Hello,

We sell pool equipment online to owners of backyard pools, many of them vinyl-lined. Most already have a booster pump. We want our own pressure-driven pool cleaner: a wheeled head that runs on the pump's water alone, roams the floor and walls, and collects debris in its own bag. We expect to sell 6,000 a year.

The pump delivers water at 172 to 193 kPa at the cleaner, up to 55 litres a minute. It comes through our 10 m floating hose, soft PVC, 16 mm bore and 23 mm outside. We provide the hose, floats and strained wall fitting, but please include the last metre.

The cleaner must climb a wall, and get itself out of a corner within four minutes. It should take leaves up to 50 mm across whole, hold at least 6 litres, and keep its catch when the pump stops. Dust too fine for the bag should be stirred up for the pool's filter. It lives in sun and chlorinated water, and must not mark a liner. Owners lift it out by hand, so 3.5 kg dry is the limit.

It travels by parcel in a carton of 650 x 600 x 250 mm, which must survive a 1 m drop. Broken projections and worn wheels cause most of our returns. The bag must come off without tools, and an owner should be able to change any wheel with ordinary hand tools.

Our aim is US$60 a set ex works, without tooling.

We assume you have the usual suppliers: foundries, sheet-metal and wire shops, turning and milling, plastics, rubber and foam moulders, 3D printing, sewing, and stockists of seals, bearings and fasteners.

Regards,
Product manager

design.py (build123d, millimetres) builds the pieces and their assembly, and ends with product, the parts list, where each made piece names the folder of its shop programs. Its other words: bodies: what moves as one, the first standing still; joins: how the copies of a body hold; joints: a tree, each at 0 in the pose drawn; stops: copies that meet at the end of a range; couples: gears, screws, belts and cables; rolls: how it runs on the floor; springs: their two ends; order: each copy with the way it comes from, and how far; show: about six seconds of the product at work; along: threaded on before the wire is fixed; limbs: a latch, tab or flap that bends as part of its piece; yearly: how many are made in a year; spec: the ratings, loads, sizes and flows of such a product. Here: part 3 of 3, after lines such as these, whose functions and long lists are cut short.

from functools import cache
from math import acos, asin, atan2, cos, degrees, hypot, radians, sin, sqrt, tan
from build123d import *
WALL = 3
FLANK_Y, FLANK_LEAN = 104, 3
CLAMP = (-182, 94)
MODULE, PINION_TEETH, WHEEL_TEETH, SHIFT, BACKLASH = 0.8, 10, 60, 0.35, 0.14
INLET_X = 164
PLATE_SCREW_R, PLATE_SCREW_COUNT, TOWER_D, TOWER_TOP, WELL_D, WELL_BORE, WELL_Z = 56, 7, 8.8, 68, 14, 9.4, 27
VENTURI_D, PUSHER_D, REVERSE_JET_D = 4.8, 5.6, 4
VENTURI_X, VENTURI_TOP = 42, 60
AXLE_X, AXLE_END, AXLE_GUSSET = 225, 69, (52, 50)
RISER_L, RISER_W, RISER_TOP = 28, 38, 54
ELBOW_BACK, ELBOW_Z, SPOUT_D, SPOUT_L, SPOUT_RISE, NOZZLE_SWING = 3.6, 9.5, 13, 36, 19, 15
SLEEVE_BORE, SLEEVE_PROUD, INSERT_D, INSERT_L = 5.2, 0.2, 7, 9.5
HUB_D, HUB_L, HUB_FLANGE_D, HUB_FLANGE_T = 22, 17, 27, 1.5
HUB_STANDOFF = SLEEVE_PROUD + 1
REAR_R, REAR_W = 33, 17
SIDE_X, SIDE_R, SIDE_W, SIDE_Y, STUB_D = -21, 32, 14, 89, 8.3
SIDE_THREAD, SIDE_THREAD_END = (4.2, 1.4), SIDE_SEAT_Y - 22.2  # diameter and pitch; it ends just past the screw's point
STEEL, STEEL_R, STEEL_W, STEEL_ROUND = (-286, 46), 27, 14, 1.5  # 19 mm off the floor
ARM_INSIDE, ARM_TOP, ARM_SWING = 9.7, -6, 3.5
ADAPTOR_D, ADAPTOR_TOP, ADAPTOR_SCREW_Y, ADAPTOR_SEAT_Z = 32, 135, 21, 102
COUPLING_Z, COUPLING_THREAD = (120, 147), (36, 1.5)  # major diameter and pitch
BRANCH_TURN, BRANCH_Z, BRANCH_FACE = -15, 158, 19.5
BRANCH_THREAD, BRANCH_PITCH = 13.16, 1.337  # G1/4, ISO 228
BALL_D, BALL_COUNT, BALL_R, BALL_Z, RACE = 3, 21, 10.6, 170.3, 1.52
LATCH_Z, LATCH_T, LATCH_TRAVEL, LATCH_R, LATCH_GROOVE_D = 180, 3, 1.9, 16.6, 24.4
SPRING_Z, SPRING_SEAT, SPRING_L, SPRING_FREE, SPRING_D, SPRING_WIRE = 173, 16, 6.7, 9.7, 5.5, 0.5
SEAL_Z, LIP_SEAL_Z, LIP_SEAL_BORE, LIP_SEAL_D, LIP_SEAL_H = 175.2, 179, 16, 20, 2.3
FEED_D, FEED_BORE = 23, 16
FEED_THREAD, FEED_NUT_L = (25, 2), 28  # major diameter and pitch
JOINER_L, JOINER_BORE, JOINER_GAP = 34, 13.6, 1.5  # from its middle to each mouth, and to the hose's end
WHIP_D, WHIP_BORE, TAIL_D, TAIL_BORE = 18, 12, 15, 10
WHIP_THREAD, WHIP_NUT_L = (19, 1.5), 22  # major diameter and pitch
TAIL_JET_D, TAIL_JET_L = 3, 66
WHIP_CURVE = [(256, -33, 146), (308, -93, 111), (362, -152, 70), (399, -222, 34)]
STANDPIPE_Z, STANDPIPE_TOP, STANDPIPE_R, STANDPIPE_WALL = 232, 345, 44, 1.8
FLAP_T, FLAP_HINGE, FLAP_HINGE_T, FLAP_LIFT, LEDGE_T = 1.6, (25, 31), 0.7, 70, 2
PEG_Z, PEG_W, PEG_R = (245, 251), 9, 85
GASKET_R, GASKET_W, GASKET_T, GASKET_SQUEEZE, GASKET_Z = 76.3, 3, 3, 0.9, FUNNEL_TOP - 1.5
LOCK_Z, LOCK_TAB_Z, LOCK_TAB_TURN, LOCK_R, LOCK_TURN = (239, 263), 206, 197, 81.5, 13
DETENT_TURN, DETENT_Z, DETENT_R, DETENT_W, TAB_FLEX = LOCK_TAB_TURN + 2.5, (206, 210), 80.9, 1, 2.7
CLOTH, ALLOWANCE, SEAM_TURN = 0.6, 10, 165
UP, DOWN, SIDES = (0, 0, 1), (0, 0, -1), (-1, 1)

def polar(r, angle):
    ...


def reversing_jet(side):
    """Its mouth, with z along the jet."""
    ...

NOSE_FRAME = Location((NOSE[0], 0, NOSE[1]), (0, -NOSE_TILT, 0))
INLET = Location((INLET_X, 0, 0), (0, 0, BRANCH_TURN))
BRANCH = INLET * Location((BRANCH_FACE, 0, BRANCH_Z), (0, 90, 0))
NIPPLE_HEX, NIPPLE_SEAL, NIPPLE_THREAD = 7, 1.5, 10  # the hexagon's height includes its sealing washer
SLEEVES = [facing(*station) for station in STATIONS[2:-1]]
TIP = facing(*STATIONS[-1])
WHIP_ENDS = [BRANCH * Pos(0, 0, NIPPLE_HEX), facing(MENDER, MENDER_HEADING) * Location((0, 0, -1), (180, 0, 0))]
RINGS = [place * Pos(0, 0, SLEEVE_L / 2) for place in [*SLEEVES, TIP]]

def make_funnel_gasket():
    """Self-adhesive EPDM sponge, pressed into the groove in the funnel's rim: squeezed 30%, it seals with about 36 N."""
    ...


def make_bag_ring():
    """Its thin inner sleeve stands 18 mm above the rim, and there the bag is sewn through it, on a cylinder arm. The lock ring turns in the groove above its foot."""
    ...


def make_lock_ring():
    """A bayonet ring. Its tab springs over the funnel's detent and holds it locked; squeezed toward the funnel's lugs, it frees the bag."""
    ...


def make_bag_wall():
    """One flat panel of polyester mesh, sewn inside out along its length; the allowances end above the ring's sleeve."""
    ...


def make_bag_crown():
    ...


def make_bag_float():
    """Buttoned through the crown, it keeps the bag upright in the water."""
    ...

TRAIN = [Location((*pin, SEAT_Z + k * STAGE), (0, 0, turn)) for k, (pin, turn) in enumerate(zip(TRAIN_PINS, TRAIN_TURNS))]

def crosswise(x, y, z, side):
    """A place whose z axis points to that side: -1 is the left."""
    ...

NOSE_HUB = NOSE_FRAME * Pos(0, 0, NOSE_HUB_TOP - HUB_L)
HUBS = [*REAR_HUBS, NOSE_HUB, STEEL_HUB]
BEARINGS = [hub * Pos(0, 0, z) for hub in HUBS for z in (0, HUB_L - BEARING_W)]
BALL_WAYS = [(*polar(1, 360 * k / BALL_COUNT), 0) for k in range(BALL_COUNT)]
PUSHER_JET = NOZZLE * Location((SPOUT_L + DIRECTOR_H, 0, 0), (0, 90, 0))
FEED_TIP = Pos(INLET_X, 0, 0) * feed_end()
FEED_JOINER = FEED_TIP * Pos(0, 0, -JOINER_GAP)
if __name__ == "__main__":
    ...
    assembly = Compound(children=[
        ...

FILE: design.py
        Pos(0, 0, GASKET_Z) * make_funnel_gasket(),  # Funnel gasket-1
        Location() * make_bag_ring(),  # Bag ring-1
        Location() * make_lock_ring(),  # Lock ring-1
        Rot(0, 0, SEAM_TURN) * make_bag_wall(),  # Bag wall-1
        Location() * make_bag_crown(),  # Bag crown-1
        Location() * make_bag_float(),  # Bag float-1
    ])


def made(name, material, finish, **more):
    return {name: {"folder": name.lower().replace(" ", "_"), "material": material, "finish": finish, **more}}


def stainless(name, bought, **more):
    return {name: {"bought": bought, "material": "stainless steel 316", "finish": "stainless steel", **more}}


def seal(name, size):
    return {name: {"bought": f"ORING {size}", "material": "rubber EPDM", "finish": "black rubber"}}


def hose(name, d, bore, finish, grams):
    return {name: {"bought": f"soft PVC pressure hose {bore} x {d}, cut to length", "material": "TPE", "finish": finish, "tube": d, "grams": grams}}


def thread(male, d, pitch, start, end):
    return {"male": male, "d": d, "pitch": pitch, "from": start, "to": end}


def flow(outlet, jet, **valve):
    """From the feed hose's end to a jet, at the working pressure of 172 to 193 kPa."""
    return {"of": "water", "bar": 1.9, "in": HOSE_END, "out": tuple(outlet), "bore": 0.9 * jet, **valve}


def copies(name, *numbers):
    return [f"{name}-{k}" for k in numbers]


def z_axis(place):
    return tuple(round(v, 6) for v in place.z_axis.direction)


def hinge(name, on, place, **more):
    return {"name": name, "type": "hinge", "on": on, "moves": name, "at": tuple(place.position), "axis": z_axis(place), **more}


def put(names, way=None, travel=40, **more):
    step = {"put": [names] if isinstance(names, str) else names, **more}
    return {**step, "from": way, "travel": travel} if way else step


def against(way):
    return tuple(-v for v in way)


HUB_NAMES = [*copies("Hub", 1, 2, 3), "Steel wheel hub-1"]
SLEEVE_NAMES = [*copies("Bearing spacer", 1, 2, 3), "Steel wheel sleeve-1"]
BALL_NAMES = copies("Swivel ball", *range(1, BALL_COUNT + 1))


def wheel_parts(k):
    return [HUB_NAMES[k - 1], *copies("Bearing outer ring", 2 * k - 1, 2 * k)]


def hub_steps(k, tyre):
    """A hub is pushed into its tyre or wheel until the barb catches, and takes both bearings and their sleeve."""
    out = z_axis(HUBS[k - 1])
    return [put(tyre), put(HUB_NAMES[k - 1], out, 25),
            put([f"Bearing outer ring-{2 * k - 1}", f"Bearing inner ring-{2 * k - 1}"], against(out), 30),
            put([f"Bearing outer ring-{2 * k}", f"Bearing inner ring-{2 * k}"], out, 15),
            put(SLEEVE_NAMES[k - 1], out, 25)]


def side_wheel_steps(k, bracket):
    out = (0, SIDES[k - 1], 0)
    return [{"group": f"side unit {k}", "steps": [put(bracket), put(f"Side wheel-{k}", against(out), 25), put(f"Side wheel washer-{k}", against(out), 10)]},
            put(f"@side unit {k}", path=[(0, -8 * SIDES[k - 1], 0), (0, 0, -60)]), put(f"Side wheel screw-{k}", out, 35)]


def rear_wheel_steps(k):
    out = (0, SIDES[k - 1], 0)
    return [{"group": f"rear wheel {k}", "steps": [*hub_steps(k, f"Rear tyre-{k}"), put(f"Lock washer-{k}", out, 10), put(f"Axle screw-{k}", out, 35), put(f"Axle washer-{k}", against(out), 15)]},
            put(f"@rear wheel {k}", out, 30)]


LEFT, RIGHT = (0, -1, 0), (0, 1, 0)
NOSE_AXIS, BRANCH_AXIS = z_axis(NOSE_FRAME), z_axis(BRANCH)
BLUE, CLEAR_BLUE, WHITE, GREY = "#10259c plastic", "clear #35b5e8 plastic", "#eef0ee plastic", "#dcdedb plastic"
BEARING = "ball bearing 688 x 5, open, acetal races and stainless balls"
RING_NAMES = [f"ring {k + 1}" for k in range(len(RINGS))]
TURNS_A_CYCLE = (WHEEL_TEETH // PINION_TEETH) ** 4
HOSE_END = tuple((FEED_JOINER * Pos(0, 0, 4 - JOINER_L)).position)  # just inside the joiner's free mouth
AHEAD, ASTERN = {"propeller": 0}, {"propeller": -180 * TURNS_A_CYCLE}

product = {
    "name": "Jet-driven pressure pool cleaner",
    "yearly": 6000,
    "pieces": {
        **made("Shell", "ASA", BLUE),
        **made("Float", "foam", "white foam"),
        **made("Deflector plate", "ASA", WHITE),
        **made("Cover button", "acetal (POM)", WHITE),
        **made("Large weight", "brass C360", "brass"),
        **made("Small weight", "brass C360", "brass"),
        **made("Left wheel bracket", "ASA", WHITE, threads=[thread(False, *SIDE_THREAD, [SIDE_X, WALL - FLANK_Y, SIDE_R], [SIDE_X, -SIDE_THREAD_END, SIDE_R])]),
        **made("Right wheel bracket", "ASA", WHITE, threads=[thread(False, *SIDE_THREAD, [SIDE_X, FLANK_Y - WALL, SIDE_R], [SIDE_X, SIDE_THREAD_END, SIDE_R])]),
        **made("Side wheel", "acetal (POM)", GREY),
        **made("Bottom plate", "ABS", WHITE),
        **made("Channel cover", "ABS", WHITE),
        **made("Gear", "acetal (POM)", WHITE),
        **made("Gear spacer", "acetal (POM)", WHITE),
        **made("Propeller", "acetal (POM)", WHITE),
        **made("Pusher nozzle", "copolyester", CLEAR_BLUE),
        **made("Pusher jet", "copolyester", CLEAR_BLUE),
        **made("Pusher holder", "copolyester", CLEAR_BLUE),
        **made("Hub", "acetal (POM)", WHITE),
        **made("Rear tyre", "TPU", GREY),
        **made("Roller arm", "ASA", WHITE),
        **made("Nose wheel", "TPU", CLEAR_BLUE),
        **made("Steel wheel hub", "acetal (POM)", WHITE),
        **made("Steel wheel", "stainless steel 316", "stainless steel"),
        **made("Adaptor", "PVC", "#aab4b2 plastic"),
        # The threads of the PVC fittings are cut after moulding, for want of unscrewing cores
        **made("Coupling nut", "PVC", GREY, threads=[thread(False, *COUPLING_THREAD, [0, 0, ADAPTOR_TOP], [0, 0, COUPLING_Z[1]])]),
        **made("Disconnect body", "PVC", GREY, threads=[thread(True, *COUPLING_THREAD, [0, 0, ADAPTOR_TOP], [0, 0, COUPLING_Z[1] - 1]),
                                                         thread(False, BRANCH_THREAD, BRANCH_PITCH, [BRANCH_FACE, 0, BRANCH_Z], [BRANCH_FACE - 10, 0, BRANCH_Z])]),
        **made("Disconnect latch", "acetal (POM)", WHITE),
        **made("Latch spring", "stainless steel 316", "stainless steel"),
        **made("Swivel collar", "acetal (POM)", "#c4173c plastic"),
        **made("Swivel stem", "acetal (POM)", WHITE),
        **made("Feed hose nut", "PVC", WHITE, threads=[thread(False, *FEED_THREAD, [0, 0, 0], [0, 0, FEED_NUT_L])]),
        **made("Feed hose joiner", "PVC", WHITE),
        **made("Sweep hose nut", "PVC", WHITE, threads=[thread(False, *WHIP_THREAD, [0, 0, 0], [0, 0, WHIP_NUT_L])]),
        **made("Tail mender", "PVC", "#8d9194 plastic"),
        **made("Tail collar", "PVC", WHITE),
        **made("Hose sleeve", "PVC", WHITE),
        **made("Roller ring", "TPU", "#e6e9cd plastic"),
        **made("Tail jet", "acetal (POM)", GREY),
        **made("Funnel", "ASA", WHITE),
        **made("Funnel flap", "TPU", WHITE),
        **made("Funnel gasket", "foam", "white foam"),
        **made("Bag ring", "PP", WHITE),
        **made("Lock ring", "acetal (POM)", WHITE),
        **made("Bag wall", "fabric", "white fabric"),
        **made("Bag crown", "fabric", "white fabric"),
        **made("Bag float", "foam", "#6fd0e6 plastic"),
        **hose("Feed hose", FEED_D, FEED_BORE, "#2a9fd6 plastic", 257),
        **hose("Sweep hose", WHIP_D, WHIP_BORE, WHITE, 72),
        **hose("Tail hose", TAIL_D, TAIL_BORE, "clear #c9d2de plastic", 88),
        "Bearing outer ring": {"bought": BEARING, "material": "acetal (POM)", "finish": WHITE, "grams": 1.1},
        "Bearing inner ring": {"bought": BEARING, "material": "acetal (POM)", "finish": WHITE, "grams": 0.3},
        **stainless("Axle insert", "knurled heat-set insert M5, stainless, 7 x 9.5", threads=[thread(False, 5, 0.8, [0, 0, 0], [0, 0, -INSERT_L])]),
        **stainless("Bearing spacer", "spacer sleeve 5.2 x 8 x 17.4"),
        **stainless("Steel wheel sleeve", "spacer sleeve 5.2 x 8 x 19.3"),
        **stainless("Swivel ball", "BALL 3"),
        **stainless("Gear pin", "ISO2338 3x50"),
        **stainless("Plate screw", "TAPPING 4.2x45"),
        **stainless("Weight screw", "TAPPING 4.8x38"),
        **stainless("Deflector screw", "TAPPING 4.8x19"),
        **stainless("Pusher screw", "TAPPING 3.5x16"),
        **stainless("Adaptor screw", "TAPPING 3.5x16"),
        **stainless("Side wheel screw", "countersunk thread-forming screw 4.2 x 22, head 8.4 x 2.6, cross recess", threads=[thread(True, *SIDE_THREAD, [0, 0, -2.6], [0, 0, -18.6])]),
        **stainless("Side wheel washer", "push-on retaining washer for an 8 mm shaft, 15 x 1.3", flexible=True),
        **stainless("Axle screw", "ISO7045 M5x30"),
        **stainless("Axle washer", "ISO7089 M5"),
        **stainless("Steel wheel screw", "ISO7045 M5x35"),
        **stainless("Arm washer", "ISO7089 M5"),
        **stainless("Clamp screw", "ISO7045 M5x40"),
        **stainless("Clamp washer", "large washer ISO 7093, 5.3 x 15 x 1.2"),
        **stainless("Latch clip", "DIN6799 1.9"),
        **stainless("Lock washer", "DIN137 M5"),
        **stainless("Lock nut", "ISO7040 M5"),
        **stainless("Hose nipple", "hose tail G1/4 x 13", threads=[thread(True, BRANCH_THREAD, BRANCH_PITCH, [0, 0, 0], [0, 0, -NIPPLE_THREAD])]),
        "Nipple seal": {"bought": "sealing washer DIN 7603, 13.5 x 18 x 1.5", "material": "HDPE", "finish": GREY},
        **seal("Shell O-ring", "91x3"),
        **seal("Pusher O-ring", "14x2"),
        **seal("Adaptor O-ring", "24x2"),
        **seal("Collar O-ring", "24x1.5"),
        "Stem seal": {"bought": "low-friction U-cup lip seal 16 x 20 x 2.3", "material": "rubber EPDM", "finish": "black rubber"},
    },
    "bodies": {
        "head": ["Shell-1"],
        "left side wheel": ["Side wheel-1"],
        "right side wheel": ["Side wheel-2"],
        "left rear wheel": ["Rear tyre-1", *wheel_parts(1)],
        "right rear wheel": ["Rear tyre-2", *wheel_parts(2)],
        "roller arm": ["Roller arm-1", *copies("Bearing inner ring", 5, 6, 7, 8), *SLEEVE_NAMES[2:], "Axle washer-3",
                       "Axle insert-3", "Lock washer-3", "Axle screw-3", "Steel wheel screw-1", *copies("Arm washer", 1, 2), "Lock nut-1"],
        "nose wheel": ["Nose wheel-1", *wheel_parts(3)],
        "steel wheel": ["Steel wheel-1", *wheel_parts(4)],
        "propeller": ["Propeller-1"],
        "first gear": ["Gear-1"],
        "second gear": ["Gear-2"],
        "third gear": ["Gear-3"],
        "valve gear": ["Gear-4"],
        "pusher aim": ["Pusher nozzle-1", "Pusher jet-1"],
        "latch": ["Disconnect latch-1", "Latch clip-1"],
        "swivel": ["Swivel stem-1", "Stem seal-1", "Feed hose-1", *copies("Feed hose nut", 1, 2), "Feed hose joiner-1"],
        "bag lock": ["Lock ring-1", "Bag ring-1", "Bag wall-1", "Bag crown-1", "Bag float-1"],
        "tail": ["Tail mender-1", "Sweep hose nut-2", "Tail hose-1", "Tail jet-1", *copies("Tail collar", 1, 2), *copies("Hose sleeve", *range(1, len(SLEEVES) + 1))],
        **{name: [f"Roller ring-{k + 1}"] for k, name in enumerate(RING_NAMES)},
    },

    "joins": [
        # Ultrasonic welds: cover and jet are drawn as moulded, standing on their energy directors, which melt and let them down by 0.5 mm
        ["Channel cover-1", "Bottom plate-1", "weld"], ["Pusher jet-1", "Pusher nozzle-1", "weld"],
        *[[f"Gear pin-{k}", "Bottom plate-1", "press"] for k in (1, 2, 3)],
        # The inserts are knurled and set hot
        *[[f"Axle insert-{k}", piece, "press"] for k, piece in ((1, "Bottom plate-1"), (2, "Bottom plate-1"), (3, "Roller arm-1"))],
        *[[f"Hub-{k}", tyre, "press"] for k, tyre in ((1, "Rear tyre-1"), (2, "Rear tyre-2"), (3, "Nose wheel-1"))],
        ["Steel wheel hub-1", "Steel wheel-1", "snap"],
        *[[f"Bearing {ring} ring-{k + 1}", names[k // 2], "press"] for ring, names in (("outer", HUB_NAMES), ("inner", SLEEVE_NAMES)) for k in range(len(BEARINGS))],
        ["Side wheel washer-1", "Left wheel bracket-1", "press"], ["Side wheel washer-2", "Right wheel bracket-1", "press"],
        ["Coupling nut-1", "Adaptor-1", "snap"],
        # The hoses are stretched over barbs, and their nuts' threads bite into them
        ["Feed hose-1", "Swivel stem-1", "press"], ["Feed hose-1", "Feed hose joiner-1", "press"], *[[nut, "Feed hose-1", "press"] for nut in copies("Feed hose nut", 1, 2)],
        ["Sweep hose-1", "Hose nipple-1", "press"], ["Sweep hose-1", "Tail mender-1", "press"], *[[nut, "Sweep hose-1", "press"] for nut in copies("Sweep hose nut", 1, 2)],
        ["Tail hose-1", "Tail mender-1", "glue"], ["Tail hose-1", "Tail jet-1", "press"],
        *[[name, "Tail hose-1", "press"] for name in copies("Tail collar", 1, 2) + copies("Hose sleeve", *range(1, len(SLEEVES) + 1))],
        ["Funnel-1", "Shell-1", "snap"], ["Funnel flap-1", "Funnel-1", "snap"], ["Funnel gasket-1", "Funnel-1", "glue"],
        ["Bag wall-1", "Bag ring-1", "sew"], ["Bag crown-1", "Bag wall-1", "sew"], ["Bag float-1", "Bag crown-1", "snap"], ["Lock ring-1", "Bag ring-1", "snap"],
    ],
    "joints": [
        hinge("left side wheel", "head", crosswise(SIDE_X, -SIDE_Y, SIDE_R, 1)),
        hinge("right side wheel", "head", crosswise(SIDE_X, SIDE_Y, SIDE_R, 1)),
        hinge("left rear wheel", "head", crosswise(AXLE_X, -AXLE_END - HUB_STANDOFF - HUB_L / 2, REAR_R, 1)),
        hinge("right rear wheel", "head", crosswise(AXLE_X, AXLE_END + HUB_STANDOFF + HUB_L / 2, REAR_R, 1)),
        hinge("roller arm", "head", crosswise(CLAMP[0], 0, CLAMP[1], 1), range=[-ARM_SWING, ARM_SWING], holds_by=["Shell-1", "Roller arm-1"]),
        hinge("nose wheel", "roller arm", NOSE_HUB * Pos(0, 0, HUB_L / 2)),
        hinge("steel wheel", "roller arm", crosswise(STEEL[0], 0, STEEL[1], 1)),
        hinge("propeller", "head", TRAIN[-1], holds_by="load"),
        *[hinge(name, "head", place) for name, place in zip(("valve gear", "third gear", "second gear", "first gear"), TRAIN)],
        hinge("pusher aim", "head", Pos(AXLE_X, 0, RISER_TOP), range=[-NOZZLE_SWING, NOZZLE_SWING], holds_by=["Pusher holder-1", "Pusher nozzle-1"]),
        {"name": "latch", "type": "slide", "on": "head", "moves": "latch", "at": (INLET_X, 0, LATCH_Z), "axis": BRANCH_AXIS, "range": [0, LATCH_TRAVEL]},
        hinge("swivel", "head", Pos(INLET_X, 0, SEAL_Z)),
        # The gasket's friction keeps it shut, and the detent behind the tab does so even if the gasket has set
        hinge("bag lock", "head", Pos(0, 0, PEG_Z[0]), range=[-LOCK_TURN, 0], holds_by=["Funnel gasket-1", "Bag ring-1"], after={"lock tab": TAB_FLEX}),
        # The sweep hose whips every way along its whole length
        hinge("tail", "head", Pos(WHIP_CURVE[1]), range=[-15, 90], flexes="Sweep hose-1", holds_by="load"),
        *[hinge(name, "tail", place) for name, place in zip(RING_NAMES, RINGS)],
    ],
    "limbs": [
        {"name": "flap", "of": "Funnel flap-1", "box": [[-50, -50, STANDPIPE_TOP - 1], [sum(FLAP_HINGE) / 2, 50, STANDPIPE_TOP + 3]],
         "at": (sum(FLAP_HINGE) / 2, 0, STANDPIPE_TOP + FLAP_HINGE_T), "axis": RIGHT, "range": [0, FLAP_LIFT]},
        {"name": "lock tab", "of": "Lock ring-1", "box": [[-90, -50, LOCK_TAB_Z - 1], [-60, -15, LOCK_Z[0] - 1]],
         "at": (*polar(LOCK_R - 1, LOCK_TAB_TURN + 7), LOCK_Z[0] - 1), "axis": (*polar(1, LOCK_TAB_TURN + 7 - 90), 0), "range": [0, TAB_FLEX]},
    ],
    "stops": [
        *[{"joint": "roller arm", "at": at, "between": ["Roller arm-1", "Shell-1"]} for at in (-ARM_SWING, ARM_SWING)],
        *[{"joint": "pusher aim", "at": at, "between": ["Pusher nozzle-1", "Pusher holder-1"]} for at in (-NOZZLE_SWING, NOZZLE_SWING)],
        *[{"joint": "bag lock", "at": at, "between": ["Lock ring-1", "Funnel-1"]} for at in (-LOCK_TURN, 0)],
        {"joint": "latch", "at": 0, "between": ["Disconnect latch-1", "Swivel collar-1"]},
        {"joint": "latch", "at": LATCH_TRAVEL, "between": ["Disconnect latch-1", "Disconnect body-1"]},
    ],
    "couples": [{"follows": follows, "drive": drive, "ratio": -PINION_TEETH / WHEEL_TEETH, "between": between} for follows, drive, between in (
        ("first gear", "propeller", ["Gear-1", "Propeller-1"]), ("second gear", "first gear", ["Gear-2", "Gear-1"]),
        ("third gear", "second gear", ["Gear-3", "Gear-2"]), ("valve gear", "third gear", ["Gear-4", "Gear-3"]))],
    "springs": [{"copy": "Latch spring-1", "from": ["head", tuple((INLET * Pos(-SPRING_SEAT, 0, SPRING_Z)).position)],
                 "to": ["latch", tuple((INLET * Pos(-SPRING_SEAT - SPRING_L, 0, SPRING_Z)).position)]}],
    "rolls": {"along": [-1, 0, 0], "wheels": [["left side wheel", "Side wheel-1"], ["right side wheel", "Side wheel-2"],
                                              ["left rear wheel", "Rear tyre-1"], ["right rear wheel", "Rear tyre-2"]]},
    "order": [
        put("Shell-1"),
        put("Float-1", DOWN, 90),
        put(["Large weight-1", *copies("Small weight", 1, 2)], DOWN),
        put(copies("Weight screw", 1, 2, 3, 4), DOWN, 60),
        *side_wheel_steps(1, "Left wheel bracket-1"),
        *side_wheel_steps(2, "Right wheel bracket-1"),
        put("Deflector plate-1", DOWN, 50),
        put(copies("Cover button", 1, 2), DOWN, 60), put(copies("Deflector screw", 1, 2), DOWN, 60),
        {"group": "timer", "steps": [
            put("Bottom plate-1"), put("Channel cover-1", DOWN, 10), put("Axle insert-1", LEFT, 15), put("Axle insert-2", RIGHT, 15),
            put(copies("Gear pin", 1, 2, 3), UP, 30),
            *[put(name, UP, 60) for name in (*copies("Gear", 4, 3, 2), "Gear spacer-1", "Gear-1", "Propeller-1", "Shell O-ring-1")],
            {"group": "nozzle", "steps": [put("Pusher nozzle-1"), put("Pusher jet-1", z_axis(PUSHER_JET), 10)]},
            *[put(name, UP) for name in ("Pusher O-ring-1", "@nozzle", "Pusher holder-1")], put(copies("Pusher screw", 1, 2), UP, 45)]},
        put("@timer", DOWN, 80),
        put(copies("Plate screw", *range(1, PLATE_SCREW_COUNT + 1)), DOWN, 70),
        *rear_wheel_steps(1),
        *rear_wheel_steps(2),
        {"group": "nose", "steps": [
            put("Roller arm-1"), put("Axle insert-3", NOSE_AXIS, 15),
            {"group": "steel unit", "steps": hub_steps(4, "Steel wheel-1")},
            put("@steel unit", against(NOSE_AXIS), 60),
            put("Arm washer-1", LEFT, 10), put("Steel wheel screw-1", LEFT), put("Arm washer-2", RIGHT, 15), put("Lock nut-1", RIGHT, 15)]},
        put("@nose", (-1, 0, 0), 70),
        put("Clamp washer-1", LEFT, 10), put("Clamp screw-1", LEFT, 45), put("Clamp washer-2", RIGHT, 15), put("Lock nut-2", RIGHT, 15),
        {"group": "nose unit", "steps": [*hub_steps(3, "Nose wheel-1"), put("Lock washer-3", NOSE_AXIS, 10), put("Axle screw-3", NOSE_AXIS, 35), put("Axle washer-3", against(NOSE_AXIS), 30)]},
        put("@nose unit", NOSE_AXIS),
        put("Adaptor O-ring-1", UP, 10), put("Adaptor-1", UP, 15), put(copies("Adaptor screw", 1, 2), UP, 55),
        put("Coupling nut-1", UP, 20), {"group": "socket", "steps": [put("Disconnect body-1"), put("Adaptor O-ring-2", DOWN, 15)]}, put("@socket", UP, 45),
        put("Nipple seal-1", BRANCH_AXIS, 10), put("Hose nipple-1", BRANCH_AXIS, 15), put("Latch spring-1", against(BRANCH_AXIS), 15), put("Disconnect latch-1", against(BRANCH_AXIS), 45),
        put("Latch clip-1", UP, 25),
        {"group": "sweep", "steps": [
            put("Tail hose-1"),
            put("Tail collar-1", along="Tail hose-1"),
            *[step for k, place in enumerate(SLEEVES, 1) for step in (
                {"group": f"roller {k}", "steps": [put(f"Hose sleeve-{k}"), put(f"Roller ring-{k}", z_axis(place))]}, put(f"@roller {k}", along="Tail hose-1"))],
            put("Tail collar-2", along="Tail hose-1"),
            {"group": "tip", "steps": [put("Tail jet-1"), put(f"Roller ring-{len(RINGS)}", against(z_axis(TIP)))]},
            put("@tip", z_axis(TIP)), put("Tail mender-1", z_axis(WHIP_ENDS[1]), 25),
            # Collar and nuts wait further back on their hose until the barb is in, and are then run up over it
            {"group": "whip", "steps": [put("Sweep hose-1"), *[put(f"Sweep hose nut-{k}", against(z_axis(end)), 25) for k, end in enumerate(WHIP_ENDS, 1)]]},
            put("@whip", z_axis(WHIP_ENDS[1]), 25)]},
        put("@sweep", BRANCH_AXIS, 25),
        {"group": "feed", "steps": [
            put("Swivel stem-1"), put("Stem seal-1", UP, 80), *[put(name, way, 10) for name, way in zip(BALL_NAMES, BALL_WAYS)],
            put("Swivel collar-1", UP, 80), put("Collar O-ring-1", DOWN, 15),
            {"group": "hose end", "steps": [put("Feed hose-1"), put("Feed hose nut-1", DOWN, 30), put("Feed hose nut-2", against(z_axis(FEED_TIP)), 30),
                                            put("Feed hose joiner-1", against(z_axis(FEED_TIP)), 40)]}, put("@hose end", UP, 35)]},
        put("@feed", UP, aside={name: tuple(LATCH_TRAVEL * v for v in BRANCH_AXIS) for name in ("Disconnect latch-1", "Latch clip-1")}),
        put("Funnel-1", UP, 30), put("Funnel gasket-1", UP, 100), put("Funnel flap-1", UP, 15),
        {"group": "bag", "steps": [
            put("Bag crown-1"), put("Bag float-1", DOWN), put("Bag wall-1", DOWN, 15), put("Bag ring-1", DOWN, 30), put("Lock ring-1", DOWN, 15)]},
        put("@bag", UP, 145, turn={"at": (0, 0, PEG_Z[0]), "axis": UP, "angle": -LOCK_TURN}),
    ],
    "show": [
        {"move": {"roll": roll, "propeller": -valve * TURNS_A_CYCLE, "tail": tail, "swivel": swivel, "nose wheel": nose, "steel wheel": -roll, "flap": FLAP_LIFT,
                  **{name: 8 * tail for name in RING_NAMES}}, "seconds": seconds}
        for roll, valve, tail, swivel, nose, seconds in ((200, 72, 22, 20, 120, 1.5), (400, 150, -8, -15, 400, 1.5), (150, 210, 20, 25, 250, 1.5), (350, 360, 0, 0, 480, 1.5))],
    "spec": {
        "grams": 2890,
        "loads": [{"in": name, "bar": 1.93} for name in ("Disconnect body-1", "Adaptor-1", "Bottom plate-1")],
        "flows": [
            flow((VENTURI_X, 0, VENTURI_TOP - 1), VENTURI_D),
            flow((PUSHER_JET * Pos(0, 0, 1)).position, PUSHER_D, open=AHEAD, shut=ASTERN),
            *[flow(reversing_jet(side).offset(-2).origin, REVERSE_JET_D, open=ASTERN, shut=AHEAD) for side in SIDES],
            flow((TIP * Pos(0, 0, TAIL_JET_L - 1)).position, TAIL_JET_D),
        ],
    },
}
